**Background**

Our research group studies how small robots get about in buildings. Wheeled robots stop at the first stair, and legged ones are slow on a flat floor. We need a radio-controlled wheel-leg robot: a vehicle that rolls on round wheels and turns them into legs when it meets a step. We will build it for our own experiments, two a year.

**Goals**

- On a flat floor it drives forwards, sideways and diagonally, and turns on the spot. Forwards it reaches at least 1 m/s.
- It climbs a single stair riser of 180 mm.
- It changes between wheels and legs on command within 2 s, untouched, with its own weight on the floor.
- If the radio link fails, it stops within 1 m from top speed, and raised legs stay raised.
- A run lasts 10 minutes. The battery is changed between runs without tools.
- A damaged wheel comes off whole, with hand tools.

**Constraints**

- With the wheels closed it fits a transport case of 570 x 540 x 260 mm inside (length, width, height).
- Mass at most 7 kg, so that one person can lift it out of the case. It carries no payload.
- It runs from a 22.2 V lithium-polymer pack, which our chargers take.
- Dry indoor floors, 15 to 30 °C.
- Bought parts, material and outside work: at most 3,000 euros a robot.
- We have a university workshop with a lathe, mill, saws, sheet-metal tools, a laser cutter, filament and resin printers, a small press and an electronics bench. Outside firms supply circuit boards, powder printing, castings, gears, cut sheet and anodising, and catalogue houses the rest.

## Design

**What the riser and the case ask of a wheel**

A plain wheel can't pull itself over a step higher than its axle. A 180 mm riser would need a wheel over 360 mm across, and the case is 260 high. So the wheel must be small when it rolls and long when it climbs.

I work with 5.5 kg, or 54 N: 13.5 N a wheel on level ground, and 27 N when two diagonal wheels carry everything. A 190 mm wheel needs 1 / (π x 0.19) = 1.7 rev/s, or 101 rpm, for 1 m/s.

**Sideways without steering**

Four steered wheels would move in any direction, but cost four more drives. Mecanum wheels, with rollers at 45°, need only the four wheel motors. They also solve a climbing problem: driving sideways turns the two wheels of an axle against each other, which brings their legs level before the step.

**A rim in four lobes**

Each rim is cut into four lobes. Each turns 60° about a pivot 65 mm from the axle, and its tip then reaches about 150 mm. Two open wheels need 300 mm between axles. A wheelbase of 320 leaves 20 mm between them and a closed length of 510.

A servo for each lobe would mean sixteen. Instead one disc in each hub turns four links. Disc, link, lobe and hub form a parallelogram of 65 by 30 mm, so each lobe turns as far as the disc. At 60° the link's lever has shrunk from 30 to 15 mm. Opening further would gain reach but raise the link force quickly.

The disc could be worked from the chassis by a rod through the axle, with a thrust bearing and a mechanism to turn its stroke into rotation. A standard servo that rides in the hub, fed by a bought slip ring, is simpler. It stands 29 mm out of the wheel and makes the robot 480 mm wide, inside the 540 allowed.

On a flat floor the load on an open lobe passes at most 65 mm from its pivot, so the servo holds up to 13.5 x 0.065 = 0.9 N m, or 1.8 N m on two diagonal wheels. It stalls at 3 N m but is rated for 1 N m lasting, so standing on two diagonal wheels is for short spells.

**Torque at the hook**

The wheel motor is a hollow-shaft brushless unit, 66.7 mm across and 45 long, with driver, encoder and bearings inside. It gives 1.2 N m rated and 1.8 peak, and 320 rpm unloaded. Its 18 mm bore lets the servo's lead through the axle.

As the axle rises past the step's edge, the hook is 150 mm from it. The rear hooks then stand almost under the robot's middle, and the two carry nearly all of it: 27 x 0.15, or about 4 N m each. The motor is far short of that. A lower step hardly helps. Open legs hold the axle more than 110 mm up, so on a 100 mm step the lever is still about 149 mm. A geared motor would give the torque, but one with a solid output shaft blocks the lead, and a gear stage adds width and cost. Even so, the direct drive must give way to a geared one with a hollow shaft, which gives more than the 5.2 N m that a robot at the 7 kg limit asks of each rear wheel and still turns at 101 rpm. The case leaves it 30 mm a side; its mass and price have to be worked out.

**Keeping the link pull off the servo**

At stall one link can pull with 3 / 0.015 = 200 N, which would bend the servo's shaft. The disc therefore runs on a turned acetal spigot, in the plane of the links. Over 4 mm of bearing length the pressure is 200 / (20.75 x 4) = 2.4 MPa. The same spigot centres the wheel in the motor's bore and turns the slip ring.

**Printed hub, metal where screws clamp**

Two machines a year and the cost limit rule out tooling and milled hubs. Plates, discs, links and lobes are filament prints, with holes drilled to 4.1 mm to run on 4 mm shoulder screws. No pivot has a bearing. The two plates of a hub are 8 mm thick and 30 apart, joined by eight aluminium standoffs.

The inner plate lies on the warm rotor, so it is PETG; the other hub prints are PLA. Its three M4 screws clamp through aluminium sleeves, since plastic would creep under them. At peak torque each sleeve pushes sideways with 1.8 / (3 x 0.02) = 30 N, or 87 N at the 5.2 N m asked of the geared drive.

The motor's support is powder-printed nylon, with a 6 mm back and a 7 mm flange under the rail. Flanged screws spread their load over it.

**Sixty-four rollers at a price**

Each lobe carries four rollers, of two halves 19 mm across on a hardened 3 x 50 pin. Ball bearings in 128 halves would take too much of the budget, so powder-printed nylon cores run dry on the pins. A polypropylene spacer, laser-cut, parts the halves.

The treads are rubber sleeves, stretched over the cores and glued. At 256 a year they justify one small, hand-loaded mould. Their barrel shape makes the closed wheel round. Each pin is pushed into open slots in its lobe and set in epoxy, so replacing a roller means breaking the bond.

**Frame and box**

The frame is 400 x 240 mm, of 20 x 20 slotted aluminium profile, sawn to length and joined by brackets. A laser-cut plywood deck, 3 mm thick, sits in the slots. A printed box covers the electronics; its top is 234 mm over the floor. The lid is held by magnets and the pack by hook-and-loop straps.

**Power, leads and stopping**

Four motors at 2.4 A peak and 3.8 A for the servo converter make 13.4 A, behind a 15 A fuse. The converter gives 15 A at 5.5 V, against four servos at 3.5 A. Each slip ring has six ways of 2 A, paired into three.

Motor leads leave by ports in the box's ends and are tied there. Servo leads go down through a grommet and run under the deck to the slip rings.

If the radio fails, the controller brakes the wheels, and then a relay lays the motors on a brake resistor. On a step it holds the wheels instead. The servos keep their supply throughout. The main switch, an empty pack or an overloaded servo still lets the legs down.

**Building it and changing a wheel**

The deck is fitted out first, then the rails slide over its edges. Supports, motors, slip rings and spigots follow. Wheels are built on the bench and pushed on whole. With the lobes closed, a key reaches the rotor screws through holes in the outer plate and disc. The servo floats 0.5 mm a side in its window and is screwed down last, once the spigot has centred the disc. To change a wheel, unplug its servo lead and undo three screws.

**Check against the brief**

- All directions: met by the layout, four driven wheels whose rollers form an X seen from above.
- 1 m/s: met with the direct drive. The motor turns at about 130 rpm at rated load, an estimate, which is 1.3 m/s. The geared drive's speed under load has to be checked.
- 180 mm riser: missed on torque, about 4 N m at each rear wheel against 1.8 peak. The reach is there, but the robot is likely to tip back over its rear hooks. With the front axle 110 mm higher, its middle is only 160 x 0.94 = 150 mm ahead of the rear axle, right over them, and the box sits 41 mm toward the rear. Weight must move forward or the wheelbase grow, for which the case has under 60 mm. That has to be worked out, and tested before the geared drives are bought.
- Change within 2 s: to be tested. Unloaded it takes 60 / 400 = 0.15 s; lifting the robot is slower.
- Stop within 1 m: to be tested; I estimate 0.8 m.
- Legs stay raised: missed when two diagonal wheels carry everything. That asks 1.8 N m of a servo rated for 1, and after 10 s of overload the controller sounds and lets the legs down slowly. With the load on all four wheels it is 0.9 N m, to be tested. Each hub needs a latch that holds the open disc without the servo, against 2.2 N m at 7 kg, and that the servo can free on command. Its place between the plates has to be worked out, and the 2 s change tested with it.
- 10 minutes: to be tested. The pack holds 22.2 x 1.1 = 24 Wh, enough for a mean of 146 W if emptied, or 117 W with a fifth kept back to spare the cells.
- Battery without tools: met, as only magnets, straps and a plug hold it in.
- Wheel off whole: met while its legs close, by one plug and three screws. If they jam open, the disc covers the screws; a way to reach them has to be worked out.
- 22.2 V pack: met, with six cells of 3.7 V.
- Case: met with the direct drive, at 510 x 480 x 234 mm. The geared drive's width has to be checked against the 30 mm left a side.
- Mass: to be tested. The sums above use 5.5 kg. A piece-by-piece estimate, with the prints partly hollow, is nearer 6.3 kg, which leaves 0.7 for what the geared drives and latches add. It raises the rear hooks' torque to 4.6 N m and a servo's standing torque to 1.0, its full rating. The first robot must be weighed.
- Dry floors, 15 to 30 °C: to be tested for heat, since PLA softens from about 55 °C and the closed box may reach 50. If it gets warmer, box and lid must be PETG. The motors have no seals, which dry floors allow.
- 3,000 euros: not costed. Printed hubs, plain pivots, one servo a wheel and stock profile serve it.

The model that follows still has the direct drive, and legs that only the servos hold up. I won't release it for building until both are changed, the tipping is cured, a wheel jammed open can be taken off and the cost is added up.

design.py (build123d, millimetres) builds the pieces and their assembly, and ends with product, the parts list, where each made piece names the folder of its shop programs. Part 1 of 2:

FILE: design.py
"""Wheel-leg robot: four mecanum wheels, each of which a hub servo opens into four hooked legs.

Forward is -x and the robot's left is -y. A wheel's pieces are drawn about its axle, which is their z, with one arm of the hub along +y.
"""

import math
from collections import defaultdict

from build123d import *


# Chassis
WHEEL_R = 95
WHEELBASE = 320
FRAME_L, FRAME_W = 400, 240
RAIL = 20  # slotted profile 20 x 20, slot 6
RAIL_RISE = 32  # from the axles to the rails' undersides
SLOT_W, SLOT_LIP, SLOT_ROOM, SLOT_DEPTH = 6.2, 1.6, 12, 6.2
SLOT_WALL = 3.1  # depth at which the slot starts to narrow
SLOT_STEP = 0.5
RAIL_CORE_D, RAIL_CORNER = 4.2, 1
CROSS_PITCH = 330
CROSS_L = FRAME_W - 2 * RAIL
RAIL_Z = WHEEL_R + RAIL_RISE + RAIL / 2
RAIL_TOP = RAIL_Z + RAIL / 2
BRACKET, BRACKET_H, BRACKET_T, BRACKET_RIB, BRACKET_HOLE_AT = 20, 17, 3, 2, 12
DECK_T, DECK_LAP = 3, 4  # the deck's edges lie in the rails' slots
GASKET_L, GASKET_HEAD, GASKET_BARB, GASKET_SQUEEZE = 290, 1.5, 0.5, 0.3  # a strip under each long edge
DECK_L, DECK_W, DECK_CORNER = CROSS_PITCH - RAIL + 2 * DECK_LAP, CROSS_L + 2 * DECK_LAP, 2
DECK_TOP = RAIL_Z + SLOT_W / 2
DECK_Z = DECK_TOP - DECK_T
LEAD_HOLE_AT, LEAD_HOLE_D = (50, 28), 16  # the servo leads go down here
GROMMET_BORE, GROMMET_D, GROMMET_LIP = 12, 20, 2
M3_CLEAR, M4_CLEAR = 3.4, 4.5

# Box and lid
BOX_X, BOX_L, BOX_W, BOX_H, BOX_R, BOX_WALL = 41, 220, 154, 94, 32, 1.4  # length, width and radius at the top
BOX_TAPER = 6  # a side, narrower at the deck
BOX_LEAN = math.degrees(math.atan(BOX_TAPER / BOX_H))
BOX_RIM, BOX_LEDGE, BOX_EDGE_R = 3, 2, 2
PORT_W, PORT_H, PORT_Z = 58, 26, 37  # oval cable opening in each end
TIE_D, TIE_W, TIE_T, TIE_HEAD = 8, 2.5, 1, (5, 3.6, 4.7)
LUG_L, LUG_H, LUG_END = 7, 3, 1.5  # lugs inside the ports, to which the motors' leads are tied
WRAP_D, WRAP_BORE, WRAP_L = 10.5, 7.2, 7  # black tape round the leads where they leave the front port
LID_T, LID_GAP, LID_SUNK, LID_BOSS_H = 1.2, 0.4, 0.4, 2.8
LID_RIB_H, LID_RIB_PITCH = 12, 52  # ribs under the lid
FINGER_SLOT, FINGER_SLOT_DOWN = (32, 24), 18  # in the right-hand wall: a finger has 18 under the middle rib, and lifts the lid by it
POST_D, POST_H, CORBEL_L = 10, 14, 45  # in each corner a boss for an insert below, and a corbel for a magnet above
POST_OFF = (BOX_R - BOX_TAPER - BOX_WALL - POST_D / 2) * math.sqrt(0.5)
POST_PITCH = (BOX_L - 2 * BOX_R + 2 * POST_OFF, BOX_W - 2 * BOX_R + 2 * POST_OFF)
LID_Z = BOX_H - LID_SUNK - LID_T
MAGNET_D, MAGNET_H, MAGNET_PLAY = 5, 2, 0.2
INSERT_D, INSERT_L = 4, 6
SWITCH_X, SWITCH_Z = -BOX_X, 62  # main switch in the right-hand wall, midway between the axles and outside the open legs' circles
SWITCH_RIM, SWITCH_CUT, SWITCH_DEPTH = (31, 25, 2.2), (28.5, 22), 17
SWITCH_TAB, SWITCH_TAB_PITCH, SWITCH_TILT = (0.8, 6.3, 9), 10, 8

# Electrics on the deck
BATTERY, BATTERY_AT = (78, 38, 40), (8, -48)  # along the left wall, with nothing over it: it lifts straight out to be charged
BAY_H, BAY_PLAY = 24, (2, 0.7)  # a wall of the box parts the pack and its straps from the boards' edges
STRAP_W, STRAP_T, STRAP_PITCH, STRAP_SLOT = 16, 1.5, 40, (16.8, 3)
CONVERTER, CONVERTER_AT, CONVERTER_EARS, CONVERTER_PITCH, CONVERTER_EAR_T = (46, 32, 16), (92, -42), 66, 57, 2
RECEIVER, RECEIVER_AT = (32, 22, 10), (-41, -10)
BOARD_T, BOARD_R, BOARD_HOLE, BOARD_EDGE, BOARD_RISE = 1.6, 3, 3.2, 4, 12
BOARD_TOP = DECK_TOP + BOARD_RISE + BOARD_T
BOARDS = {"Control board": ((76, 54), (-3, 41)), "Power board": ((76, 66), (103, 18)), "Servo board": ((84, 36), (20, -6))}  # size, place
SOCKETS = {  # middle of each socket on its board
    "Control board": {"supply": (31, -10), "servos": (16, 22), "receiver": (-23, 22), "motors": [(-33, 12), (32, 12), (-33, 1), (32, 2)]},
    "Power board": {"battery": (-19, 23), "switch": (22, 23), "converter": (-31, 8), "controller": (-31, -8), "motors": [(-2, -24), (25, -24), (7, -24), (16, -24)]},
    "Servo board": {"supply": (34, 0), "signals": (-30.5, 0), "servos": [(-19.5, -10), (6.5, -10), (-6.5, -10), (19.5, -10)]}}

# Wheel motor, its support and the slip ring
MOTOR_D, MOTOR_L, MOTOR_BORE, MOTOR_BASE_L, MOTOR_SHAFT_D, MOTOR_GAP = 66.7, 45, 18, 13, 25, 0.5
ROTOR_PCD, ROTOR_TAP = 40, 10
STATOR_PCD, STATOR_TAP = 52, 8
POWER_PLUG, POWER_PLUG_X = (10.2, 16, 5.2), -5  # XT30
CAN_PLUG, CAN_PLUG_X = (9, 16, 4.6), 8
PLUG_Y, PLUG_Z, PLUG_IN, PLUG_GRIP = 35, 7, 5, 0.04
COUPLING_AT, COUPLING_L = (173, 70), 22  # XT30 pair in each rear supply lead
SERVO_COUPLING, SERVO_COUPLING_AT, HUB_COUPLING_AT = (8, 2.8, 28), (110, 76), (-4, 39.5)  # on both sides of each slip ring: under the deck and on the wheel's back
SUPPORT_W, SUPPORT_T, SUPPORT_FLANGE, SUPPORT_RIB = 67, 6, 7, 4
SUPPORT_PITCH, SUPPORT_BORE = 31, 11.5
SUPPORT_SCREW_L, SUPPORT_RELIEF = 12, (10, 16)  # across and long: room in the support's back for the rail screws' flanges
SUPPORT_POCKET, SUPPORT_FLOOR = (14, 28, 30), 1.5  # pockets behind the motor: radii and half angle
RING_D, RING_L, RING_FLANGE_D, RING_FLANGE_T, RING_PCD, RING_HOLE = 12.5, 19, 24, 1.5, 18, 2.5
RING_ROTOR_D, RING_ROTOR_AF, RING_ROTOR_OUT, RING_DRUM_D, RING_END_T, RING_PILOT = 5, 4, 5, 8, 3, 1.7
SPIGOT_FIT = 0.1  # of the turned spigot, in the motor's bore and in the motor plate's milled seat
SPIGOT_PILOT_L, SPIGOT_TAIL_D, SPIGOT_FORK_L, SPIGOT_CUP = 10, 10, 4, (15, 17)
COLLAR_D, COLLAR_T, COLLAR_RELIEF = 28, 2, (1, 0.3)  # it lies between rotor and motor plate, and its flat turns the spigot
SPIGOT_SLOT_TOP = 5.5  # where the slot for the slip ring's lead ends, over the rotor's face
SLEEVE_D, SLEEVE_BORE, SLEEVE_HOLE = 8, 4.3, 8.1  # the rotor screws are tightened on metal sleeves, bedded in the motor plate with epoxy
JOURNAL_D, JOURNAL_L, JOURNAL_PLAY = 21, 5, 0.25  # the disc's milled bore, which runs on the spigot in the plane of the links

# Hub and linkage: a parallelogram of PIVOT_R by CRANK_R
RIM_W, PLATE_T = 46, 8
HUB_GAP = RIM_W - 2 * PLATE_T
TRACK = FRAME_W + 2 * MOTOR_L + RIM_W
PIVOT_R, CRANK_R, OPENING = 65, 30, 60
PLAY = 0.3  # between printed faces that run on each other
PIN_HOLE, EYE_R, LEAD_IN = 4.1, 4.5, 0.5
STANDOFF_RADII, SPARE_HOLE_AT = (40, 52.5), (12.5, 40)
STANDOFF_AF = {3: 5.5}
SUNK_D, SUNK_DEEP = 6.72, 0.2  # ISO 10642 M3: its head, and how far that lies under the face
WINDOW_PLAY, WINDOW_D = 1, 25  # the servo floats in its window until the disc has centred it on the spigot; the window is round about the axle
GROOVE_W, GROOVE_H, GROOVE_L = 5, 2.2, 5  # the slip ring's lead leaves the window here, over the motor's rim
LEAD_SLOT, LEAD_SLOT_AT = (8.6, 3.4), (12.5, 3.5)  # closed slots that pass a servo's plug; the front wheels' lies so far along and inside an arm's straight edge
LINK_T, FORK_START, FORK_FLOOR, FORK_LAND = 8, 34, (55.5, 47), 1
CLEVIS_W, CLEVIS_L, CLEVIS_SLOT_L = 13.8, 7, 8
CLEVIS_PLAY = 0.6  # each side of the disc, whose place along the axle the servo sets
ARM_STEP_X, ARM_GAP = 39, 0.7
DISC_T, DISC_R, DISC_EAR_R, DISC_EAR_TURN, DISC_BOSS_D, DISC_SEAT_H, DISC_BORE = 6, 25, 5, 22, 32, 2, 6.5
DISC_WEB, KEY_HOLE = 3.5, 5  # with the wheel closed, a key reaches the rotor screws through the outer plate and these holes

# Lobe and rollers
RIM_INNER_R, RIM_SIDE_R, RIM_CROWN_R, RIM_SHOULDER = 67.5, 84, 92.5, (90.2, 15)
SEAM = 0.4
RECESS_Y, RECESS_R = 70, 5
TIP_BEVEL = ((0, 73.5), (16, 65))
HEEL_X = 33.3  # the heel's sharp outer corner is cut off here
ROLLERS, ROLLER_SKEW = 4, 45  # on each lobe
ROLLER_PITCH = 90 / ROLLERS
ROLLER_R, ROLLER_L, ROLLER_EDGE = 9.5, 19, 0.4  # one half
ROLLER_AXIS_R = WHEEL_R - ROLLER_R
BARREL_R = 2 * ROLLER_AXIS_R + ROLLER_R  # at 45 degrees, a flank of this radius lies on the wheel's circle
TREAD_T, CORE_WALL, CORE_RIBS, CORE_RIB_L, CORE_PROUD, ROLLER_BORE = 1, 0.8, 6, 6, 0.2, 3.3
CORE_SHELL, CORE_LIP = 1, (13.8, 2)  # the wall under the tread; bore and length of the lip that keeps its open end round
TREAD_GRIP = 0.1  # a side: the tread is moulded so much under its core, and stretched on
CORE_COLLAR = (0.3, 1.5)  # height and length of the shoulder that keeps the tread on its taper
SPACER_D, SPACER_T, SPACER_PLAY = 17, 2, 0.1
HALF_AT = SPACER_T / 2 + CORE_PROUD + SPACER_PLAY  # from a roller's middle to each tread
ROLLER_PIN_D, ROLLER_PIN_L = 3, 50
PIN_SEAT = 3.2  # each end of a pin is pushed into an open slot, whose floor and rigid walls take its load; epoxy fills the slot over it
POCKET_GAP, POCKET_EDGE, THRUST_W, THRUST_H = 0.8, 0.4, 7, 1.2
POCKET_DROPS = (1.5, 0, 1.5, 1.5)  # more room for grit under each roller, but for the one over the link's pin
THRUST_AT = SPACER_T / 2 + ROLLER_L + 2 * CORE_PROUD + PLAY

# Standard servo, with a 25-tooth spline and a round horn
SERVO_L, SERVO_W, SERVO_AXIS, SERVO_TURN = 40.4, 20, 10.1, 45
SERVO_EARS, SERVO_EAR_T, SERVO_HOLES, SERVO_HOLE_D, SERVO_PILOT = 54.5, 2.5, (49.5, 10), 4.2, 2.3
SERVO_UP, SERVO_DOWN, SERVO_BASE_H = 10, 26.7, 5
SERVO_COLLAR_D, SERVO_COLLAR_H, SPLINE_D, SPLINE_H = 13, 1.6, 5.9, 3.8
SERVO_CORE_D, FEED_CORE_D = 1.4, 1.8  # AWG 22 at the servo, and a pair of AWG 26 at the slip ring; AWG 20 from the board
SERVO_MID = SERVO_AXIS - SERVO_L / 2
SPLINE_TOP = SERVO_UP + SERVO_COLLAR_H + SPLINE_H
HORN_D, HORN_T, HORN_HUB_D, HORN_HUB_H, HORN_WEB, HORN_PCD = 20, 2.5, 9, 2, 1.1, 14
HORN_FIT = 0.1  # in the disc's milled seat
HORN_FACE = RIM_W / 2 + SERVO_EAR_T - SPLINE_TOP - HORN_WEB  # from the wheel's middle plane

# Fasteners
CAP_HEAD = {3: (5.5, 3, 2.5), 4: (7, 4, 3)}  # ISO 4762: diameter, height, key
BUTTON_HEAD = {3: (5.7, 1.65, 2, 1.2), 4: (7.6, 2.2, 2.5, 1.6)}  # ISO 7380: diameter, height, key, edge
FLANGED_HEAD, HEAD_FLANGE = (7.2, 2.2, 2.5, 1.3), (9.4, 0.8)  # ISO 7380-2 M4: the head as above, and its flange
WASHER_D, WASHER_BORE, WASHER_T = 9, 4.3, 0.8
ROTOR_WASHER_D, ROTOR_WASHER_T = 12, 1  # ISO 7093 M4
SHOULDER_D, SHOULDER_HEAD, SHOULDER_NECK, SHOULDER_THREAD_L = 4, (7, 3, 2.5), (2.3, 1), 6  # pivots: shoulder screws with an M3 end, whose nuts seat on the shoulder
END_PLAY = 0.2
PIVOT_BOLT_L, CRANK_BOLT_L = RIM_W + WASHER_T + END_PLAY, CLEVIS_W + END_PLAY
NUT_FLANGE, NUT_HEX_H, NUT_H = (8, 0.8), 3.2, 4.6
HAMMER_NUT, HAMMER_NECK, HAMMER_BEVEL = (5.8, 10, 3.1), 1.3, 1

UP = (Align.CENTER, Align.CENTER, Align.MIN)
DOWN = (Align.CENTER, Align.CENTER, Align.MAX)
QUARTERS = [Rot(0, 0, 90 * k) for k in range(4)]


def polar(r, angle, centre=(0, 0)):
    return centre[0] + r * math.cos(math.radians(angle)), centre[1] + r * math.sin(math.radians(angle))


def turned(point, angle):
    return polar(math.hypot(*point), math.degrees(math.atan2(point[1], point[0])) + angle)


def grid(pitch, centre=(0, 0)):
    return [(centre[0] + i * pitch[0] / 2, centre[1] + j * pitch[1] / 2) for i in (-1, 1) for j in (-1, 1)]


def ring_of(pcd, count, start=0):
    return [polar(pcd / 2, start + 360 / count * k) for k in range(count)]


def board_holes(name, centre=(0, 0)):
    return grid([side - 2 * BOARD_EDGE for side in BOARDS[name][0]], centre)


STATOR_HOLES = ring_of(STATOR_PCD, 3, 30)
ROTOR_HOLES = ring_of(ROTOR_PCD, 3)
RING_HOLES = ring_of(RING_PCD, 3, 90)
HORN_HOLES = ring_of(HORN_PCD, 4)
SUNK_HOLES = [turned(point, 90 * k) for k in range(4) for point in (*[(0, r) for r in STANDOFF_RADII], SPARE_HOLE_AT)]
LEAD_SLOTS = {-1: (polar(LEAD_SLOT_AT[0], -OPENING, polar(EYE_R - LEAD_SLOT_AT[1], 90 - OPENING, (0, PIVOT_R))), -OPENING),
              1: (turned(SPARE_HOLE_AT, -90), -90 - OPENING)}  # middle and direction, for the front and the rear wheels
SPIGOT_FORK = RING_ROTOR_OUT - SUPPORT_T - MOTOR_L  # the slip ring's rotor ends here, from the motor's face
SPIGOT_TIP, SPIGOT_TOP = SPIGOT_FORK - SPIGOT_FORK_L, (RIM_W - DISC_T) / 2 + JOURNAL_L
SPIGOT_SLOT_FLOOR, SPIGOT_FORK_W = RING_ROTOR_D / 2 + PLAY, RING_ROTOR_AF + PLAY
WINDOW_END = SERVO_MID - (SERVO_L + WINDOW_PLAY) / 2
EAR_HOLES = grid(SERVO_HOLES, (SERVO_MID, 0))
CONVERTER_HOLES = [(CONVERTER_AT[0] + side * CONVERTER_PITCH / 2, CONVERTER_AT[1]) for side in (-1, 1)]
DECK_HOLES = [*grid(POST_PITCH, (BOX_X, 0)), *CONVERTER_HOLES, *(p for name in BOARDS for p in board_holes(name, BOARDS[name][1]))]
STRAP_SLOTS = grid((STRAP_PITCH, BATTERY[1] + STRAP_T), BATTERY_AT)


# ---------------------------------------------------------------- chassis

def rail_outline():
    """The slotted profile, anticlockwise."""
    half, floor = RAIL / 2, SLOT_ROOM / 2 - (SLOT_DEPTH - SLOT_WALL)
    flank = [(half, -half + RAIL_CORNER), (half, -SLOT_W / 2 - SLOT_STEP), (half - SLOT_STEP, -SLOT_W / 2 - SLOT_STEP), (half - SLOT_STEP, -SLOT_W / 2),
             (half - SLOT_LIP, -SLOT_W / 2), (half - SLOT_LIP, -SLOT_ROOM / 2), (half - SLOT_WALL, -SLOT_ROOM / 2), (half - SLOT_DEPTH, -floor)]
    corner = [polar(RAIL_CORNER, angle, (half - RAIL_CORNER, half - RAIL_CORNER)) for angle in (30, 60)]
    side = flank + [(x, -y) for x, y in reversed(flank)] + corner
    return [turned(point, 90 * k) for k in range(4) for point in side]


def rail(length):
    with BuildPart() as part:
        with BuildSketch():
            Polygon(*rail_outline(), align=None)
            Circle(RAIL_CORE_D / 2, mode=Mode.SUBTRACT)
        extrude(amount=length / 2, both=True)
    return part.part


def make_side_rail():
    return rail(FRAME_L)


def make_cross_rail():
    return rail(CROSS_L)


def make_deck():
    with BuildPart() as deck:
        with BuildSketch():
            RectangleRounded(DECK_L, DECK_W, DECK_CORNER)
            with Locations(*DECK_HOLES):
                Circle(M3_CLEAR / 2, mode=Mode.SUBTRACT)
            with Locations(LEAD_HOLE_AT):
                Circle(LEAD_HOLE_D / 2, mode=Mode.SUBTRACT)
            with Locations(*STRAP_SLOTS):
                SlotOverall(*STRAP_SLOT, mode=Mode.SUBTRACT)
        extrude(amount=DECK_T)
    return deck.part


def make_panel_gasket():
    """It lies on the slot's lower lip at z = 0, with the rail's face at y = 0, and presses the deck against the upper lip."""
    top = SLOT_W - DECK_T + GASKET_SQUEEZE
    with BuildPart() as gasket:
        with BuildSketch(Plane.YZ):
            Polygon((0, top), (-GASKET_HEAD, top - 1), (-GASKET_HEAD, -GASKET_HEAD), (0, -GASKET_HEAD), (0, 0), (SLOT_LIP, 0), (SLOT_LIP, -GASKET_BARB),
                    (SLOT_WALL, top / 3), (SLOT_LIP, top), align=None)
        extrude(amount=GASKET_L / 2, both=True)
    return gasket.part


def box_outline(inset):
    with BuildSketch() as outline:
        RectangleRounded(BOX_L - 2 * inset, BOX_W - 2 * inset, BOX_R - inset)
    return outline.sketch


def box_inset(z):
    return BOX_TAPER * (1 - z / BOX_H)


def box_body(*levels):
    """The solid through outlines given as (height, inset)."""
    with BuildPart() as body:
        loft([Pos(0, 0, z) * box_outline(inset) for z, inset in levels], ruled=True)
    return body.part


def make_box():
    """Open below: the deck is its floor. At the top the wall thickens at 45 degrees into the ledge on which the lid lies."""
    throat, post_top, slope_top = BOX_RIM + BOX_LEDGE, LID_Z - LID_BOSS_H, LID_Z - LID_BOSS_H - 1
    slope_foot = slope_top - (throat - BOX_WALL)
    with BuildPart() as room:
        add(box_body((0, BOX_TAPER + BOX_WALL), (slope_foot, box_inset(slope_foot) + BOX_WALL), (slope_top, throat), (LID_Z, throat)))
        extrude(Pos(0, 0, LID_Z) * box_outline(BOX_RIM), amount=BOX_H - LID_Z)
        for x, y in grid(POST_PITCH):
            out = Vector(math.copysign(1, x), math.copysign(1, y))
            with BuildSketch(mode=Mode.PRIVATE) as post:
                SlotCenterPoint(Vector(x, y) + out * POST_D, (x, y), POST_D)
            extrude(post.sketch, POST_H, mode=Mode.SUBTRACT)
            extrude(Pos(0, 0, post_top) * post.sketch, CORBEL_L, dir=(out - Vector(0, 0, 3)).normalized(), mode=Mode.SUBTRACT)
        with BuildSketch():  # the battery's bay runs out to the left wall
            with Locations((BATTERY_AT[0] - BOX_X, BATTERY_AT[1] + BATTERY[1] / 2 + STRAP_T + BAY_PLAY[1] - BOX_W / 2)):
                RectangleRounded(BATTERY[0] + 2 * (BAY_PLAY[0] + BOX_WALL), BOX_W + 2 * BOX_WALL, BAY_PLAY[0] + BOX_WALL)
                RectangleRounded(BATTERY[0] + 2 * BAY_PLAY[0], BOX_W, BAY_PLAY[0], mode=Mode.SUBTRACT)
        extrude(amount=BAY_H, mode=Mode.SUBTRACT)
    with BuildPart() as box:
        add(box_body((0, BOX_TAPER), (BOX_H, 0)))
        fillet(box.edges().group_by(Axis.Z)[-1], BOX_EDGE_R)
        add(room.part, mode=Mode.SUBTRACT)
        with Locations(*grid(POST_PITCH)):
            Cylinder(INSERT_D / 2, INSERT_L + 2, align=UP, mode=Mode.SUBTRACT)
            with Locations((0, 0, INSERT_L + 2)):  # a pointed roof prints without support
                Cone(INSERT_D / 2, 0, INSERT_D, align=UP, mode=Mode.SUBTRACT)
            with Locations((0, 0, post_top)):
                Cylinder((MAGNET_D + MAGNET_PLAY) / 2, MAGNET_H, align=DOWN, mode=Mode.SUBTRACT)
        with Locations(*tie_places()):
            with Locations((0, 0, -BOX_WALL / 2)):
                Cylinder(TIE_D / 2, LUG_L + BOX_WALL / 2, align=UP)
            with Locations((0, 0, LUG_L)):
                Cylinder(TIE_D / 2 + TIE_T, LUG_END, align=UP)
        with BuildSketch(Plane.YZ):
            with Locations((0, PORT_Z)):
                SlotOverall(PORT_W, PORT_H)
        extrude(amount=BOX_L, both=True, mode=Mode.SUBTRACT)
        with Locations(switch_panel()):
            Box(*SWITCH_CUT, 4 * BOX_WALL, mode=Mode.SUBTRACT)
        with BuildSketch(Plane.XZ):
            with Locations((0, LID_Z - FINGER_SLOT_DOWN)):
                SlotOverall(*FINGER_SLOT)
        extrude(amount=-BOX_W, mode=Mode.SUBTRACT)
    return box.part


def tie_places():
    """On the wall at the foot of the front port, and at the left and right ends of the rear one: z points into the box, y into the port."""
    off = TIE_D / 2 - LUG_H
    spots = [(-1, 0, PORT_Z - PORT_H / 2 + off, (0, 1, 0)), *((1, -side * (PORT_W / 2 - off), PORT_Z, (0, 0, side)) for side in (1, -1))]
    return [Plane((end * (BOX_L / 2 - box_inset(z) - BOX_WALL), y, z), across, (-end, 0, 0)).location for end, y, z, across in spots]


def switch_panel():
    return Pos(SWITCH_X, BOX_W / 2 - box_inset(SWITCH_Z), SWITCH_Z) * Rot(-90 - BOX_LEAN, 0, 0)


def make_lid():
    short = 2 * (BOX_RIM + BOX_LEDGE + 2 * LID_GAP)
    with BuildPart() as lid:
        extrude(box_outline(BOX_RIM + LID_GAP), amount=LID_T)
        Box(BOX_L - short, LID_T, LID_RIB_H, align=DOWN)
        with GridLocations(LID_RIB_PITCH, 0, 3, 1):
            Box(LID_T, BOX_W - short, LID_RIB_H, align=DOWN)
        with Locations(*[(x, y, -LID_BOSS_H) for x, y in grid(POST_PITCH)]):
            Cylinder(POST_D / 2, LID_BOSS_H, align=UP)
            Cylinder((MAGNET_D + MAGNET_PLAY) / 2, MAGNET_H, align=UP, mode=Mode.SUBTRACT)
    return lid.part


def make_motor_support():
    """The motor's base lies on z = 0, the rail on y = RAIL_RISE."""
    flange_y, (inner, outer, half_angle) = RAIL_RISE - SUPPORT_FLANGE, SUPPORT_POCKET
    with BuildSketch() as pocket:
        Circle(outer)
        Circle(inner, mode=Mode.SUBTRACT)
        Polygon((0, 0), polar(2 * outer, -half_angle), polar(2 * outer, half_angle), align=None, mode=Mode.INTERSECT)
        fillet(pocket.vertices(), 3)
    with BuildPart() as support:
        with BuildSketch():
            with BuildLine():
                Polyline((SUPPORT_W / 2, 0), (SUPPORT_W / 2, RAIL_RISE), (-SUPPORT_W / 2, RAIL_RISE), (-SUPPORT_W / 2, 0))
                ThreePointArc((-SUPPORT_W / 2, 0), (0, -SUPPORT_W / 2), (SUPPORT_W / 2, 0))
            make_face()
            Circle(SUPPORT_BORE / 2, mode=Mode.SUBTRACT)
            with Locations(*STATOR_HOLES):
                Circle(M4_CLEAR / 2, mode=Mode.SUBTRACT)
            with Locations(*RING_HOLES):
                Circle(RING_PILOT / 2, mode=Mode.SUBTRACT)
        extrude(amount=-SUPPORT_T)
        with BuildSketch():
            with PolarLocations(0, 3, -30):
                add(pocket.sketch)
        extrude(amount=SUPPORT_FLOOR - SUPPORT_T, mode=Mode.SUBTRACT)
        with Locations((0, flange_y + SUPPORT_FLANGE / 2)):
            Box(SUPPORT_W, SUPPORT_FLANGE, RAIL, align=DOWN)
        with BuildSketch(Plane.YZ.offset(-SUPPORT_W / 2), Plane.YZ.offset(SUPPORT_W / 2 - SUPPORT_RIB)):
            Polygon((flange_y, -SUPPORT_T), (0, -SUPPORT_T), (flange_y, -RAIL), align=None)
        extrude(amount=SUPPORT_RIB, dir=(1, 0, 0))
        with Locations(*[Location((side * SUPPORT_PITCH / 2, RAIL_RISE, -RAIL / 2), (90, 0, 0)) for side in (-1, 1)]):
            Cylinder(M4_CLEAR / 2, SUPPORT_FLANGE, align=UP, mode=Mode.SUBTRACT)
            with Locations((0, 0, SUPPORT_FLANGE)):
                Cylinder(SUPPORT_RELIEF[0] / 2, SUPPORT_RELIEF[1], align=UP, mode=Mode.SUBTRACT)
    return support.part


def board(name):
    with BuildPart() as part:
        with BuildSketch():
            RectangleRounded(*BOARDS[name][0], BOARD_R)
            with Locations(*board_holes(name)):
                Circle(BOARD_HOLE / 2, mode=Mode.SUBTRACT)
        extrude(amount=BOARD_T)
    return part.part


def make_control_board():
    return board("Control board")


def make_power_board():
    return board("Power board")


def make_servo_board():
    return board("Servo board")


# ---------------------------------------------------------------- wheel

def other_hand(part):
    with BuildPart() as mirrored:
        add(part)
        mirror(about=Plane.XY, mode=Mode.REPLACE)
    return mirrored.part


def arm_edges():
    """One arm of a hub plate. Its straight edge backs the open lobe's heel; its curved edge follows the link's fork."""
    swing_centre, swing_r = (LINK_T / 2, FORK_START), CRANK_R - ARM_GAP
    tip = [polar(EYE_R, angle, (0, PIVOT_R)) for angle in (90 - OPENING, 90, 145)]
    heel_end = (tip[0][0] + (tip[0][1] - ARM_STEP_X) / math.tan(math.radians(OPENING)), ARM_STEP_X)
    notch_y = FORK_START - ARM_GAP
    notch = [(-CRANK_R - LINK_T / 2, notch_y), (swing_centre[0] - swing_r, notch_y)]
    swing = [polar(swing_r, angle, swing_centre) for angle in (180 - OPENING, 180 - OPENING / 2)]
    with BuildLine() as edges:
        Line(heel_end, tip[0])
        ThreePointArc(*tip)
        Line(tip[2], swing[0])
        ThreePointArc(*swing, notch[1])
        Polyline(notch[1], notch[0], turned(heel_end, 90))
    return edges.line


def pin_mouths(part, *levels):
    """The rims of the pivot holes at these heights."""
    rims = part.edges().filter_by(GeomType.CIRCLE).filter_by(lambda e: abs(e.radius - PIN_HOLE / 2) < 0.01)
    return rims.filter_by(lambda e: any(abs(e.center().Z - z) < 0.01 for z in levels))


def four_armed_plate():
    """What hub plate and motor plate have in common. Its countersinks are on top."""
    with BuildPart() as plate:
        with BuildSketch():
            make_face([edge for quarter in QUARTERS for edge in (quarter * arm_edges()).edges()])
            with PolarLocations(PIVOT_R, 4):
                Circle(PIN_HOLE / 2, mode=Mode.SUBTRACT)
            with Locations(Rot(0, 0, SERVO_TURN)):
                with Locations((SERVO_MID, 0)):
                    Rectangle(SERVO_L + WINDOW_PLAY, SERVO_W + WINDOW_PLAY, mode=Mode.SUBTRACT)
                Circle(WINDOW_D / 2, mode=Mode.SUBTRACT)
        extrude(amount=PLATE_T)
        chamfer([edge for mouth in plate.faces().sort_by(Axis.Z)[-1].inner_wires() for edge in mouth.edges()], LEAD_IN)
        chamfer(pin_mouths(plate, 0), LEAD_IN)
        with Locations(*[(x, y, PLATE_T) for x, y in SUNK_HOLES]):
            CounterSinkHole(M3_CLEAR / 2, SUNK_D / 2 + SUNK_DEEP, PLATE_T, counter_sink_angle=90)
        with BuildSketch():
            with Locations(*[Location(middle, angle) for middle, angle in LEAD_SLOTS.values()]):
                RectangleRounded(*LEAD_SLOT, 0.6)
        extrude(amount=PLATE_T, mode=Mode.SUBTRACT)
    return plate.part


def make_hub_plate_left():
    """The outer plate of a left wheel. It carries the servo, and lets a key through to the rotor screws."""
    with BuildPart() as plate:
        add(four_armed_plate())
        for holes, d in ((EAR_HOLES, SERVO_PILOT), (ROTOR_HOLES, M4_CLEAR)):
            with Locations(*[turned(point, SERVO_TURN) for point in holes]):
                Hole(d / 2)
    return plate.part


def make_hub_plate_right():
    return other_hand(make_hub_plate_left())


def motor_plate(flat_side):
    """The inner plate, whose top lies on the motor's rotor. It has holes for the sleeves, a recess for the spigot's collar and a groove for the lead."""
    with BuildPart() as plate:
        add(four_armed_plate())
        with Locations(*[turned(point, SERVO_TURN) for point in ROTOR_HOLES]):
            Hole(SLEEVE_HOLE / 2)
        with BuildSketch(Plane.XY.offset(PLATE_T).rotated((0, 0, SERVO_TURN))):
            Circle(COLLAR_D / 2 + PLAY)
            with Locations((0, flat_side * (WINDOW_D + PLAY))):
                Rectangle(COLLAR_D, WINDOW_D, mode=Mode.SUBTRACT)
        extrude(amount=-COLLAR_T - PLAY, mode=Mode.SUBTRACT)
        with Locations(Rot(0, 0, SERVO_TURN) * Pos(WINDOW_END, 0, PLATE_T)):
            Box(2 * GROOVE_L, GROOVE_W, GROOVE_H, align=DOWN, mode=Mode.SUBTRACT)
    return plate.part


def make_motor_plate_left():
    return other_hand(motor_plate(1))


def make_motor_plate_right():
    return motor_plate(-1)


def make_disc_left():
    """The crank of all four linkages. Each ear is steep on the side where its link lies, and runs out on the other."""
    with BuildLine() as ear:
        nose = [polar(DISC_EAR_R, angle, (0, CRANK_R)) for angle in (0, 45, 90)]
        root = (DISC_EAR_R, math.sqrt(DISC_R ** 2 - DISC_EAR_R ** 2))
        back = polar(CRANK_R + DISC_EAR_R, 90 + DISC_EAR_TURN)
        foot = polar(DISC_R, 90 + 2 * DISC_EAR_TURN)
        Line(root, nose[0])
        ThreePointArc(*nose)
        crest = RadiusArc(nose[2], back, -(CRANK_R + DISC_EAR_R))
        TangentArc(back, foot, tangent=crest % 1)
        RadiusArc(foot, turned(root, 90), -DISC_R)
    with BuildPart() as disc:
        with BuildSketch():
            make_face([edge for quarter in QUARTERS for edge in (quarter * ear.line).edges()])
            with PolarLocations(CRANK_R, 4):
                Circle(PIN_HOLE / 2, mode=Mode.SUBTRACT)
        extrude(amount=DISC_T / 2, both=True)
        chamfer(disc.edges().filter_by(Axis.Z, reverse=True), LEAD_IN)
        Cylinder(DISC_BOSS_D / 2, HORN_FACE + DISC_SEAT_H, align=UP)
        with Locations((0, 0, HORN_FACE + DISC_SEAT_H)):
            CounterBoreHole(DISC_BORE / 2, (HORN_D + HORN_FIT) / 2, DISC_SEAT_H)
        with Locations((0, 0, HORN_FACE - DISC_WEB)):
            Cylinder(JOURNAL_D / 2, HORN_FACE + DISC_T, align=DOWN, mode=Mode.SUBTRACT)
        ends = disc.faces().sort_by(Axis.Z)
        chamfer([max(end.inner_wires(), key=lambda mouth: mouth.length).edge() for end in (ends[0], ends[-1])], LEAD_IN)
        for holes, d in ((HORN_HOLES, M3_CLEAR), (ROTOR_HOLES, KEY_HOLE)):
            with Locations(*[turned(point, SERVO_TURN) for point in holes]):
                Hole(d / 2)
    return disc.part


def make_disc_right():
    return other_hand(make_disc_left())


def spigot_outline():
    """Radius and height of the spigot's corners: from the tail's tip to the collar, and from the journal's end to the collar."""
    tail, pilot, seat, journal = SPIGOT_TAIL_D / 2, (MOTOR_BORE - SPIGOT_FIT) / 2, (WINDOW_D - SPIGOT_FIT) / 2, (JOURNAL_D - JOURNAL_PLAY) / 2
    return ([(tail - LEAD_IN, SPIGOT_TIP), (tail, SPIGOT_TIP + LEAD_IN), (tail, tail - pilot - SPIGOT_PILOT_L), (pilot, -SPIGOT_PILOT_L), (pilot, 0), (COLLAR_D / 2, 0)],
            [(journal - LEAD_IN, SPIGOT_TOP), (journal, SPIGOT_TOP - LEAD_IN), (journal, PLATE_T + seat - journal), (seat, PLATE_T), (seat, COLLAR_T), (COLLAR_D / 2, COLLAR_T)])


def make_hub_spigot():
    """Its collar lies on the rotor's face at z = 0. It centres the wheel in the motor's bore and turns the slip ring by its fork. Its journal has no shoulder: the disc is free along it"""
    behind, ahead = spigot_outline()
    with BuildPart() as spigot:
        with BuildSketch(Plane.XZ):
            Polygon((0, SPIGOT_TIP), *behind, *reversed(ahead), (0, SPIGOT_TOP), align=None)
            with Locations(behind[-2]):
                Rectangle(2 * COLLAR_RELIEF[1], COLLAR_RELIEF[0], align=(Align.CENTER, Align.MAX), mode=Mode.SUBTRACT)
        revolve(axis=Axis.Z)
        with Locations((0, WINDOW_D, 0)):  # the collar's flat
            Box(COLLAR_D, WINDOW_D, COLLAR_T, align=UP, mode=Mode.SUBTRACT)
        with Locations((0, 0, SPIGOT_TOP)):
            Hole(SPIGOT_CUP[0] / 2, SPIGOT_CUP[1])
        with BuildSketch(Plane.YZ.offset(SPIGOT_SLOT_FLOOR)):  # the fork, and above it a slot into which the lead is laid from the side
            with Locations((0, SPIGOT_TIP)):
                Rectangle(SPIGOT_FORK_W, SPIGOT_FORK_L + GROOVE_W / 2, align=(Align.CENTER, Align.MIN))
                Trapezoid(SPIGOT_FORK_W + 2 * LEAD_IN, LEAD_IN, 45, align=(Align.CENTER, Align.MIN))
            with Locations((0, (SPIGOT_FORK + SPIGOT_SLOT_TOP) / 2)):
                SlotOverall(SPIGOT_SLOT_TOP - SPIGOT_FORK, GROOVE_W, rotation=90)
        extrude(amount=-COLLAR_D, mode=Mode.SUBTRACT)
    return spigot.part


def make_link():
    """From the crank pin at the origin along +y: a clevis for the disc, a body that passes between the plates, a fork for the lobe."""
    body, end = HUB_GAP / 2 - PLAY, PIVOT_R + EYE_R
    side = [(-EYE_R, DISC_T / 2 + CLEVIS_PLAY), (-EYE_R, CLEVIS_W / 2), (CLEVIS_L, CLEVIS_W / 2), (CLEVIS_L, body), (FORK_START, body), (FORK_START, RIM_W / 2), (end, RIM_W / 2)]
    side = [(CLEVIS_SLOT_L, DISC_T / 2 + CLEVIS_PLAY), *side]
    with BuildPart() as link:
        with BuildSketch(Plane.YZ):
            Polygon(*[(y, -z) for y, z in side], *reversed(side), align=None)
        extrude(amount=LINK_T / 2, both=True)
        with BuildSketch():
            SlotCenterPoint((0, PIVOT_R / 2), (0, PIVOT_R), 2 * EYE_R)
            with Locations((0, 0), (0, PIVOT_R)):
                Circle(PIN_HOLE / 2, mode=Mode.SUBTRACT)
        extrude(amount=RIM_W, both=True, mode=Mode.INTERSECT)
        with BuildSketch():  # the fork's floor slopes, to clear the open lobe's lug
            Polygon((-LINK_T / 2, FORK_FLOOR[0]), (FORK_LAND - LINK_T / 2, FORK_FLOOR[0]), (LINK_T / 2, FORK_FLOOR[1]), (LINK_T / 2, end + 1), (-LINK_T / 2, end + 1), align=None)
        extrude(amount=HUB_GAP / 2, both=True, mode=Mode.SUBTRACT)
        chamfer(pin_mouths(link, *[way * width / 2 for way in (-1, 1) for width in (RIM_W, CLEVIS_W)]), LEAD_IN)
    return link.part


def roller_place(k, hand=1):
    """Roller k of a lobe: z along its pin, y away from the axle."""
    return Rot(0, 0, ROLLER_PITCH * k) * Pos(0, ROLLER_AXIS_R, 0) * Rot(0, -hand * ROLLER_SKEW, 0)


def barrel_radius(z):
    """Of a roller, so far from its middle."""
    return ROLLER_R - BARREL_R + math.sqrt(BARREL_R ** 2 - z ** 2)


def roller_pocket(drop):
    """Room for a roller, open outward, with a thrust pad for each end."""
    end, reach = THRUST_AT + THRUST_H, 2 * ROLLER_R
    with BuildSketch(Plane.XZ) as half:
        with BuildLine():
            flank = ThreePointArc(*[(barrel_radius(z) + POCKET_GAP, z) for z in (-end, 0, end)])
            Polyline(flank @ 1, (0, end), (0, -end), flank @ 0)
        make_face()
    floor = Pos(0, -drop) * half.sketch
    with BuildPart() as pocket:
        revolve(floor, Axis((0, -drop, 0), (0, 0, 1)), -180)
        extrude(floor + mirror(floor, Plane.YZ, mode=Mode.PRIVATE), amount=reach, dir=(0, 1, 0))
        with BuildSketch(Plane.XY.offset(THRUST_AT), Plane.XY.offset(-end)):
            SlotCenterPoint((0, reach / 2), (0, 0), THRUST_W)
        extrude(amount=THRUST_H, mode=Mode.SUBTRACT)
    return pocket.part


def pin_seat():
    """The slots for both ends of a roller's pin: round below, and open outward."""
    with BuildPart() as seat:
        with BuildSketch():
            SlotCenterPoint((0, ROLLER_R / 2), (0, 0), PIN_SEAT)
        extrude(amount=ROLLER_PIN_L / 2 + PLAY, both=True)
    return seat.part


def seam_wedge(angle, way):
    """What lies beyond the slanted seam at the heel (way 1) or the tip (way -1), between the seam's two square ends."""
    lap = math.degrees(SEAM / 2 / RIM_SIDE_R)
    with BuildPart() as wedge:
        with BuildSketch():
            Polygon((0, 0), *[polar(2 * WHEEL_R, 90 + angle + a) for a in sorted((way * (ROLLER_PITCH / 2 + lap), -way * ROLLER_PITCH))], align=None)
        extrude(amount=RIM_W, both=True)
        with Locations(Rot(0, 0, angle) * Rot(0, -ROLLER_SKEW, 0) * Pos(way * (WHEEL_R - SEAM / 2), 0, 0)):
            Box(2 * WHEEL_R, 4 * WHEEL_R, 4 * WHEEL_R, mode=Mode.INTERSECT)
    return wedge.part


def sharp_edges(part, faces):
    """The edges of these faces at which the part is a wedge of under 70 degrees."""
    def wedge(edge, face):
        other = next(f for f in part.faces() if not f.is_same(face) and any(e.is_same(edge) for e in f.edges()))
        return min(180 - face.normal_at(edge @ t).get_angle(other.normal_at(edge @ t)) for t in (0.1, 0.9))
    return [edge for face in faces for edge in face.edges() if wedge(edge, face) < 70]


def make_lobe_right_hand():
    """A quarter of the rim, with its pivot at (0, PIVOT_R), its heel toward +x and its tip at -x. Its rollers wind right-handed."""
    lap, lug_top = math.degrees(SEAM / 2 / RIM_SIDE_R), RECESS_Y + 0.5
    with BuildPart() as lug:
        with BuildSketch() as outline:
            Polygon((-CRANK_R - RECESS_R - 1, PIVOT_R - EYE_R), (EYE_R, PIVOT_R - EYE_R), (EYE_R, lug_top), (-CRANK_R - RECESS_R - 1, lug_top), align=None)
            fillet(outline.vertices().group_by(Axis.Y)[0].sort_by(Axis.X)[-1], EYE_R)
            with Locations((0, PIVOT_R), (-CRANK_R, PIVOT_R)):
                Circle(PIN_HOLE / 2, mode=Mode.SUBTRACT)
        extrude(amount=HUB_GAP / 2 - PLAY, both=True)
        free = lug.edges().filter_by(Axis.Z, reverse=True).filter_by(lambda e: e.center().Y < RECESS_Y and e.center().X > -CRANK_R - RECESS_R)
        chamfer(free, LEAD_IN)
    with BuildPart() as lobe:
        with BuildSketch(Plane.XZ.rotated((0, 0, 90 - ROLLER_PITCH + lap))):
            with BuildLine():
                crown = ThreePointArc((RIM_SHOULDER[0], -RIM_SHOULDER[1]), (RIM_CROWN_R, 0), RIM_SHOULDER)
                TangentArc(crown @ 1, (RIM_SIDE_R, RIM_W / 2), tangent=crown % 1)
                TangentArc(crown @ 0, (RIM_SIDE_R, -RIM_W / 2), tangent=-(crown % 0))
                Polyline((RIM_SIDE_R, RIM_W / 2), (RIM_INNER_R, RIM_W / 2), (RIM_INNER_R, -RIM_W / 2), (RIM_SIDE_R, -RIM_W / 2))
            make_face()
        revolve(axis=Axis.Z, revolution_arc=90 + ROLLER_PITCH - 2 * lap)
        add(seam_wedge(-ROLLER_PITCH / 2, 1), mode=Mode.SUBTRACT)
        add(seam_wedge(90 - ROLLER_PITCH / 2, -1), mode=Mode.SUBTRACT)
        with BuildSketch():  # room for the plates' tips and the link's fork; the tip's bevel clears the next lobe's lug
            with Locations((-CRANK_R - RECESS_R, RECESS_Y)):
                RectangleRounded(WHEEL_R, WHEEL_R / 2, RECESS_R, align=(Align.MIN, Align.MAX))
            Polygon(*[turned(point, 90) for point in (TIP_BEVEL[0], (-1, TIP_BEVEL[0][1]), (-1, TIP_BEVEL[1][1]), TIP_BEVEL[1])], align=None)
            with Locations((HEEL_X, WHEEL_R)):
                Rectangle(WHEEL_R, WHEEL_R, align=(Align.MIN, Align.CENTER))
        extrude(amount=RIM_W, both=True, mode=Mode.SUBTRACT)
        add(lug.part)
        add([roller_place(k) * roller_pocket(drop) for k, drop in enumerate(POCKET_DROPS)], mode=Mode.SUBTRACT)
        chamfer(sharp_edges(lobe.part, lobe.faces().filter_by(GeomType.TORUS)), POCKET_EDGE)
        add([roller_place(k) * pin_seat() for k in range(ROLLERS)], mode=Mode.SUBTRACT)
    return lobe.part


def make_lobe_left_hand():
    return other_hand(make_lobe_right_hand())


def core_radius(z):
    """Of the taper under a tread, whose large end is on z = 0."""
    large, small = barrel_radius(HALF_AT), barrel_radius(HALF_AT + ROLLER_L)
    return large + (small - large) * z / ROLLER_L - TREAD_T + TREAD_GRIP


def core_body(under=0):
    """The outside of a roller's core, or so much under it: a taper, with a collar at its small end."""
    end, foot = ROLLER_L + CORE_PROUD, ROLLER_L + CORE_PROUD - CORE_COLLAR[1]
    collar = core_radius(ROLLER_L) + CORE_COLLAR[0]
    flank = [(core_radius(-CORE_PROUD), -CORE_PROUD), (core_radius(foot), foot), (collar, foot), (collar, end)]
    with BuildPart() as body:
        with BuildSketch(Plane.XZ):
            Polygon((0, -CORE_PROUD), *[(r - under, z) for r, z in flank], (0, end), align=None)
        revolve(axis=Axis.Z)
    return body.part


def make_roller_core():
    """A ribbed cup, open toward the spacer. It stands proud of the tread at both ends, so that no rubber rubs."""
    floor = ROLLER_L + CORE_PROUD - CORE_WALL
    with BuildPart() as room:
        with Locations((0, 0, -CORE_PROUD)):
            Cone(core_radius(-CORE_PROUD) - CORE_SHELL, core_radius(floor) - CORE_SHELL, floor + CORE_PROUD, align=UP)
        Hole(ROLLER_BORE / 2 + CORE_WALL)
        with PolarLocations(ROLLER_R / 2, CORE_RIBS):
            Box(ROLLER_R, CORE_WALL, 2 * CORE_RIB_L, mode=Mode.SUBTRACT)
        with Locations((0, 0, -CORE_PROUD)):
            add(ring(2 * ROLLER_R, *CORE_LIP), mode=Mode.SUBTRACT)
    with BuildPart() as core:
        add(core_body())
        add(room.part, mode=Mode.SUBTRACT)
        Hole(ROLLER_BORE / 2)
    return core.part


def make_roller_tread():
    """A rubber sleeve, stretched over its core's collar and glued on. Its flank is the barrel that makes the closed wheel round."""
    with BuildPart() as tread:
        with BuildSketch(Plane.XZ):
            with BuildLine():
                flank = ThreePointArc(*[(barrel_radius(HALF_AT + z), z) for z in (0, ROLLER_L / 2, ROLLER_L)])
                Polyline(flank @ 1, (0, ROLLER_L), (0, 0), flank @ 0)
            make_face()
        revolve(axis=Axis.Z)
        chamfer(tread.edges().group_by(Axis.Z)[-1], ROLLER_EDGE)
        add(core_body(TREAD_GRIP), mode=Mode.SUBTRACT)
    return tread.part


def ring(outer, bore, height):
    with BuildPart() as part:
        with BuildSketch():
            Circle(outer / 2)
            Circle(bore / 2, mode=Mode.SUBTRACT)
        extrude(amount=height)
    return part.part


def make_roller_spacer():
    return ring(SPACER_D, ROLLER_BORE, SPACER_T)

# ---------------------------------------------------------------- bought units

def make_motor_stator():
    """The base, with driver, encoder and sockets, and inside the bell the wound stator on its bearing tube."""
    with BuildPart() as stator:
        Cylinder(MOTOR_D / 2, MOTOR_BASE_L, align=UP)
        chamfer(stator.edges().group_by(Axis.Z)[0], 0.8)
        Cylinder(MOTOR_D / 2 - 4 - MOTOR_GAP, MOTOR_L - ROTOR_TAP - 2 - MOTOR_GAP, align=UP)
        with Locations((0, PLUG_Y - PLUG_IN, PLUG_Z)):
            Box(30, 2 * PLUG_IN, 10)
        for plug, x in ((POWER_PLUG, POWER_PLUG_X), (CAN_PLUG, CAN_PLUG_X)):
            with Locations((x, PLUG_Y, PLUG_Z)):
                Box(plug[0] - PLUG_GRIP, 2 * PLUG_IN, plug[2] - PLUG_GRIP, mode=Mode.SUBTRACT)
        Hole(MOTOR_SHAFT_D / 2 + 0.03)
        with Locations(*STATOR_HOLES):
            Cylinder(2, STATOR_TAP, align=UP, mode=Mode.SUBTRACT)
    return stator.part


def make_motor_rotor():
    """The bell with its magnets, and the hollow shaft."""
    bell, web = MOTOR_BASE_L + MOTOR_GAP, MOTOR_L - ROTOR_TAP - 2
    with BuildPart() as rotor:
        with BuildSketch(Plane.XZ):
            Polygon((MOTOR_BORE / 2, 1), (MOTOR_SHAFT_D / 2, 1), (MOTOR_SHAFT_D / 2, web), (MOTOR_D / 2 - 4, web), (MOTOR_D / 2 - 4, bell), (MOTOR_D / 2, bell),
                    (MOTOR_D / 2, MOTOR_L - 4), (MOTOR_D / 2 - 1, MOTOR_L - 3), (MOTOR_D / 2 - 1, MOTOR_L - 1), (MOTOR_D / 2 - 2, MOTOR_L), (MOTOR_BORE / 2, MOTOR_L), align=None)
        revolve(axis=Axis.Z)
        with Locations(*[(x, y, MOTOR_L) for x, y in ROTOR_HOLES]):
            Cylinder(2, ROTOR_TAP, align=DOWN, mode=Mode.SUBTRACT)
    return rotor.part


def make_slip_ring_stator():
    with BuildPart() as stator:
        Cylinder(RING_FLANGE_D / 2, RING_FLANGE_T, align=DOWN)
        Cylinder(RING_D / 2, RING_L, align=DOWN)
        Cylinder(RING_ROTOR_D / 2 + 0.03, RING_END_T, align=DOWN, mode=Mode.SUBTRACT)
        with Locations((0, 0, -RING_L / 2)):
            Cylinder(RING_DRUM_D / 2 + 0.03, RING_L - 2 * RING_END_T, mode=Mode.SUBTRACT)
        with Locations(*RING_HOLES):
            Hole(RING_HOLE / 2)
    return stator.part


def make_slip_ring_rotor():
    with BuildPart() as rotor:
        with Locations((0, 0, RING_ROTOR_OUT)):
            Cylinder(RING_ROTOR_D / 2, RING_ROTOR_OUT + RING_L / 2, align=DOWN)
            with GridLocations(0, RING_ROTOR_AF + 1, 1, 2):  # driving flats
                Box(RING_ROTOR_D, 1, RING_ROTOR_OUT - 0.5, align=DOWN, mode=Mode.SUBTRACT)
        with Locations((0, 0, -RING_L / 2)):
            Cylinder(RING_DRUM_D / 2, RING_L - 2 * RING_END_T - 0.1)
    return rotor.part


def servo_block(z, height):
    with BuildPart() as block:
        with BuildSketch(Plane.XY.offset(z)):
            with Locations((SERVO_MID, 0)):
                RectangleRounded(SERVO_L, SERVO_W, 1)
        extrude(amount=height)
    return block.part


def make_servo_top():
    """The gear housing with the ears, whose undersides lie on z = 0."""
    with BuildPart() as top:
        add(servo_block(-1, SERVO_UP + 1))
        with BuildSketch():
            with Locations((SERVO_MID, 0)):
                RectangleRounded(SERVO_EARS, SERVO_W - 1, 1.6)
            with Locations(*EAR_HOLES):
                Circle(SERVO_HOLE_D / 2, mode=Mode.SUBTRACT)
        extrude(amount=SERVO_EAR_T)
        with Locations((0, 0, SERVO_UP)):
            Cylinder(SERVO_COLLAR_D / 2, SERVO_COLLAR_H, align=UP)
            with Locations((-8, 0)):
                Cylinder(5, SERVO_COLLAR_H, align=UP)
        with Locations((0, 0, SERVO_UP + SERVO_COLLAR_H)):
            Hole(SPLINE_D / 2 + 0.03, SERVO_UP)
    return top.part


def make_servo_case():
    return servo_block(SERVO_BASE_H - SERVO_DOWN, SERVO_DOWN - SERVO_BASE_H - 1)


def make_servo_base():
    with BuildPart() as base:
        add(servo_block(-SERVO_DOWN, SERVO_BASE_H))
        chamfer(base.edges().group_by(Axis.Z)[0], 0.6)
        with Locations(*[(x, y, -SERVO_DOWN) for x, y in grid((SERVO_L - 6, SERVO_W - 6), (SERVO_MID, 0))]):
            Cylinder(1.7, 1, align=UP, mode=Mode.SUBTRACT)  # the case screws' heads
        with Locations((SERVO_AXIS, 0, SERVO_BASE_H / 2 + 0.5 - SERVO_DOWN)):
            Box(7, 4.2, SERVO_BASE_H - 1)  # the lead's grommet
    return base.part


def make_servo_output():
    with BuildPart() as output:
        with Locations((0, 0, SPLINE_TOP)):
            Cylinder(SPLINE_D / 2, SPLINE_H + SERVO_UP - 0.1, align=DOWN)
            Hole(1.5, 7)
    return output.part


def make_servo_horn():
    with BuildPart() as horn:
        with Locations((0, 0, SPLINE_TOP + HORN_WEB)):
            Cylinder(HORN_D / 2, HORN_T, align=DOWN)
            Cylinder(HORN_HUB_D / 2, HORN_T + HORN_HUB_H, align=DOWN)
            Hole(M3_CLEAR / 2)
            with Locations(*HORN_HOLES):
                Hole(1.5, HORN_T + HORN_HUB_H)
        with Locations((0, 0, SPLINE_TOP)):
            Hole(SPLINE_D / 2, SPLINE_H)
    return horn.part


def block(size, edge):
    with BuildPart() as part:
        Box(*size, align=UP)
        fillet(part.edges().filter_by(Axis.X), edge)
    return part.part


def plug(size):
    """A plug whose nose lies along -y in its socket."""
    with BuildPart() as part:
        with Locations((0, size[1] / 2 - PLUG_IN, 0)):
            Box(*size)
        chamfer(part.faces().sort_by(Axis.Y)[-1].edges(), 0.8)
    return part.part


def make_lead_coupling():
    with BuildPart() as coupling:
        with BuildSketch(Plane.XZ):
            RectangleRounded(POWER_PLUG[0], POWER_PLUG[2], 1.5)
        extrude(amount=COUPLING_L / 2, both=True)
    return coupling.part


def make_servo_coupling():
    with BuildPart() as coupling:
        Box(*SERVO_COUPLING)
    return coupling.part


def make_grommet():
    """The deck's top lies on z = 0."""
    with BuildPart() as grommet:
        with Locations((0, 0, GROMMET_LIP / 2), (0, 0, -DECK_T - GROMMET_LIP / 2)):
            Cylinder(GROMMET_D / 2, GROMMET_LIP)
        fillet(grommet.edges(), 0.4 * GROMMET_LIP)
        Cylinder(LEAD_HOLE_D / 2, DECK_T, align=DOWN)
        Hole(GROMMET_BORE / 2)
        rims = grommet.edges().filter_by(GeomType.CIRCLE).filter_by(lambda e: abs(e.radius - GROMMET_BORE / 2) < 0.01)
        fillet(rims, 0.2 * GROMMET_LIP)
    return grommet.part


def make_cable_tie():
    r = TIE_D / 2
    with BuildPart() as tie:
        with BuildSketch():
            for size, mode in ((r + TIE_T, Mode.ADD), (r, Mode.SUBTRACT)):
                Circle(size, mode=mode)
                Rectangle(size, size, align=Align.MIN, mode=mode)
        extrude(amount=TIE_W / 2, both=True)
        with Locations((r + TIE_T / 2, r + TIE_HEAD[1] / 2)):
            Box(*TIE_HEAD)
    return tie.part


def make_battery_strap():
    with BuildPart() as strap:
        with BuildSketch(Plane.YZ):
            with Locations((0, (BATTERY[2] - DECK_T) / 2)):
                RectangleRounded(BATTERY[1] + 2 * STRAP_T, BATTERY[2] + DECK_T + 2 * STRAP_T, 2 + STRAP_T / 2)
                RectangleRounded(BATTERY[1], BATTERY[2] + DECK_T, 2 - STRAP_T / 2, mode=Mode.SUBTRACT)
        extrude(amount=STRAP_W / 2, both=True)
    return strap.part


def make_converter():
    with BuildPart() as converter:
        Box(*CONVERTER, align=UP)
        with Locations((0, 0, CONVERTER[2])):
            with GridLocations(0, 5, 1, 6):
                Box(CONVERTER[0], 3, 6, align=DOWN, mode=Mode.SUBTRACT)  # between the fins
        with BuildSketch():
            SlotOverall(CONVERTER_EARS, 14)
            with GridLocations(CONVERTER_PITCH, 0, 2, 1):
                Circle(M3_CLEAR / 2, mode=Mode.SUBTRACT)
        extrude(amount=CONVERTER_EAR_T)
    return converter.part


def make_switch_housing():
    with BuildPart() as housing:
        Box(*SWITCH_RIM, align=UP)
        fillet(housing.edges().filter_by(Axis.Z), 1)
        Box(SWITCH_CUT[0] - 0.3, SWITCH_CUT[1] - 0.3, SWITCH_DEPTH, align=DOWN)
        with BuildSketch(Plane.XZ):  # snap wedges
            end = SWITCH_CUT[0] / 2 - 0.2
            Polygon((end, -BOX_WALL), (end, -11), (end + 0.7, -BOX_WALL - 0.1), align=None)
            mirror(about=Plane.YZ)
        extrude(amount=5, both=True)
        with Locations((0, 0, -5.6)):
            Box(SWITCH_CUT[0] - 2.3, SWITCH_CUT[1] - 1.7, SWITCH_DEPTH, align=UP, mode=Mode.SUBTRACT)
        with Locations(Location((0, 0, SWITCH_RIM[2] / 2), (90, 0, 0))):
            Cylinder(0.65, SWITCH_CUT[1] - 0.8, mode=Mode.SUBTRACT)
        with Locations((0, 0, -SWITCH_DEPTH), (SWITCH_TAB_PITCH, 0, -SWITCH_DEPTH)):
            Box(*SWITCH_TAB, align=DOWN)
    return housing.part


def make_switch_rocker():
    r, top = SWITCH_CUT[0] / 2 - 1.3, SWITCH_RIM[2] / 2 + 0.3
    wing = top + r * math.tan(math.radians(SWITCH_TILT))
    with BuildPart() as rocker:
        with BuildSketch(Plane.XZ):
            Circle(r)
            Polygon((0, top), (-r, wing), (-r, -2), (r, -2), (r, wing), align=None, mode=Mode.INTERSECT)
        extrude(amount=SWITCH_CUT[1] / 2 - 1, both=True)
        Cylinder(0.6, SWITCH_CUT[1] - 0.9, rotation=(90, 0, 0))
    return rocker.part


def make_corner_bracket():
    with BuildPart() as bracket:
        with BuildSketch():
            Polygon((0, 0), (BRACKET, 0), (BRACKET, BRACKET_T), (BRACKET_T, BRACKET), (0, BRACKET), align=None)
        extrude(amount=BRACKET_H / 2, both=True)
        with Locations((BRACKET_T + BRACKET / 2, BRACKET_T + BRACKET / 2)):
            Box(BRACKET, BRACKET, BRACKET_H - 2 * BRACKET_RIB, mode=Mode.SUBTRACT)
        with Locations(Location((BRACKET_HOLE_AT, 0, 0), (90, 0, 0)), Location((0, BRACKET_HOLE_AT, 0), (0, 90, 0))):
            Cylinder(M4_CLEAR / 2, 2 * BRACKET_T, mode=Mode.SUBTRACT)
    return bracket.part


# ---------------------------------------------------------------- standard parts

def screw(d, length, head_d, head_h, key, edge):
    """The head bears on z = 0, the shank points to -z."""
    with BuildPart() as part:
        Cylinder(head_d / 2, head_h, align=UP)
        chamfer(part.edges().group_by(Axis.Z)[-1], edge)
        Cylinder(d / 2, length, align=DOWN)
        with BuildSketch(Plane.XY.offset(head_h)):
            RegularPolygon(key / 2, 6, major_radius=False)
        extrude(amount=-0.55 * head_h, mode=Mode.SUBTRACT)
    return part.part


def cap_screw(d, length):
    return screw(d, length, *CAP_HEAD[d], d / 10)


def button_screw(d, length):
    return screw(d, length, *BUTTON_HEAD[d])


def make_support_screw():
    with BuildPart() as part:
        add(screw(4, SUPPORT_SCREW_L, *FLANGED_HEAD))
        Cylinder(HEAD_FLANGE[0] / 2, HEAD_FLANGE[1], align=UP)
    return part.part


def shoulder_screw(length):
    with BuildPart() as part:
        add(screw(SHOULDER_D, length, *SHOULDER_HEAD, 0.3))
        chamfer(part.edges().group_by(Axis.Z)[0], 0.2)
        with Locations((0, 0, -length)):
            Cylinder(SHOULDER_NECK[0] / 2, SHOULDER_NECK[1], align=DOWN)
        with Locations((0, 0, -length - SHOULDER_NECK[1])):
            Cylinder(1.5, SHOULDER_THREAD_L - SHOULDER_NECK[1], align=DOWN)
    return part.part


def sunk_screw(d, length):
    with BuildPart() as part:
        with BuildSketch(Plane.XZ):
            Polygon((0, -length), (d / 2, -length), (d / 2, (d - SUNK_D) / 2), (SUNK_D / 2, 0), (0, 0), align=None)
        revolve(axis=Axis.Z)
        with BuildSketch():
            RegularPolygon(d / 3, 6, major_radius=False)
        extrude(amount=-0.44 * d, mode=Mode.SUBTRACT)
    return part.part
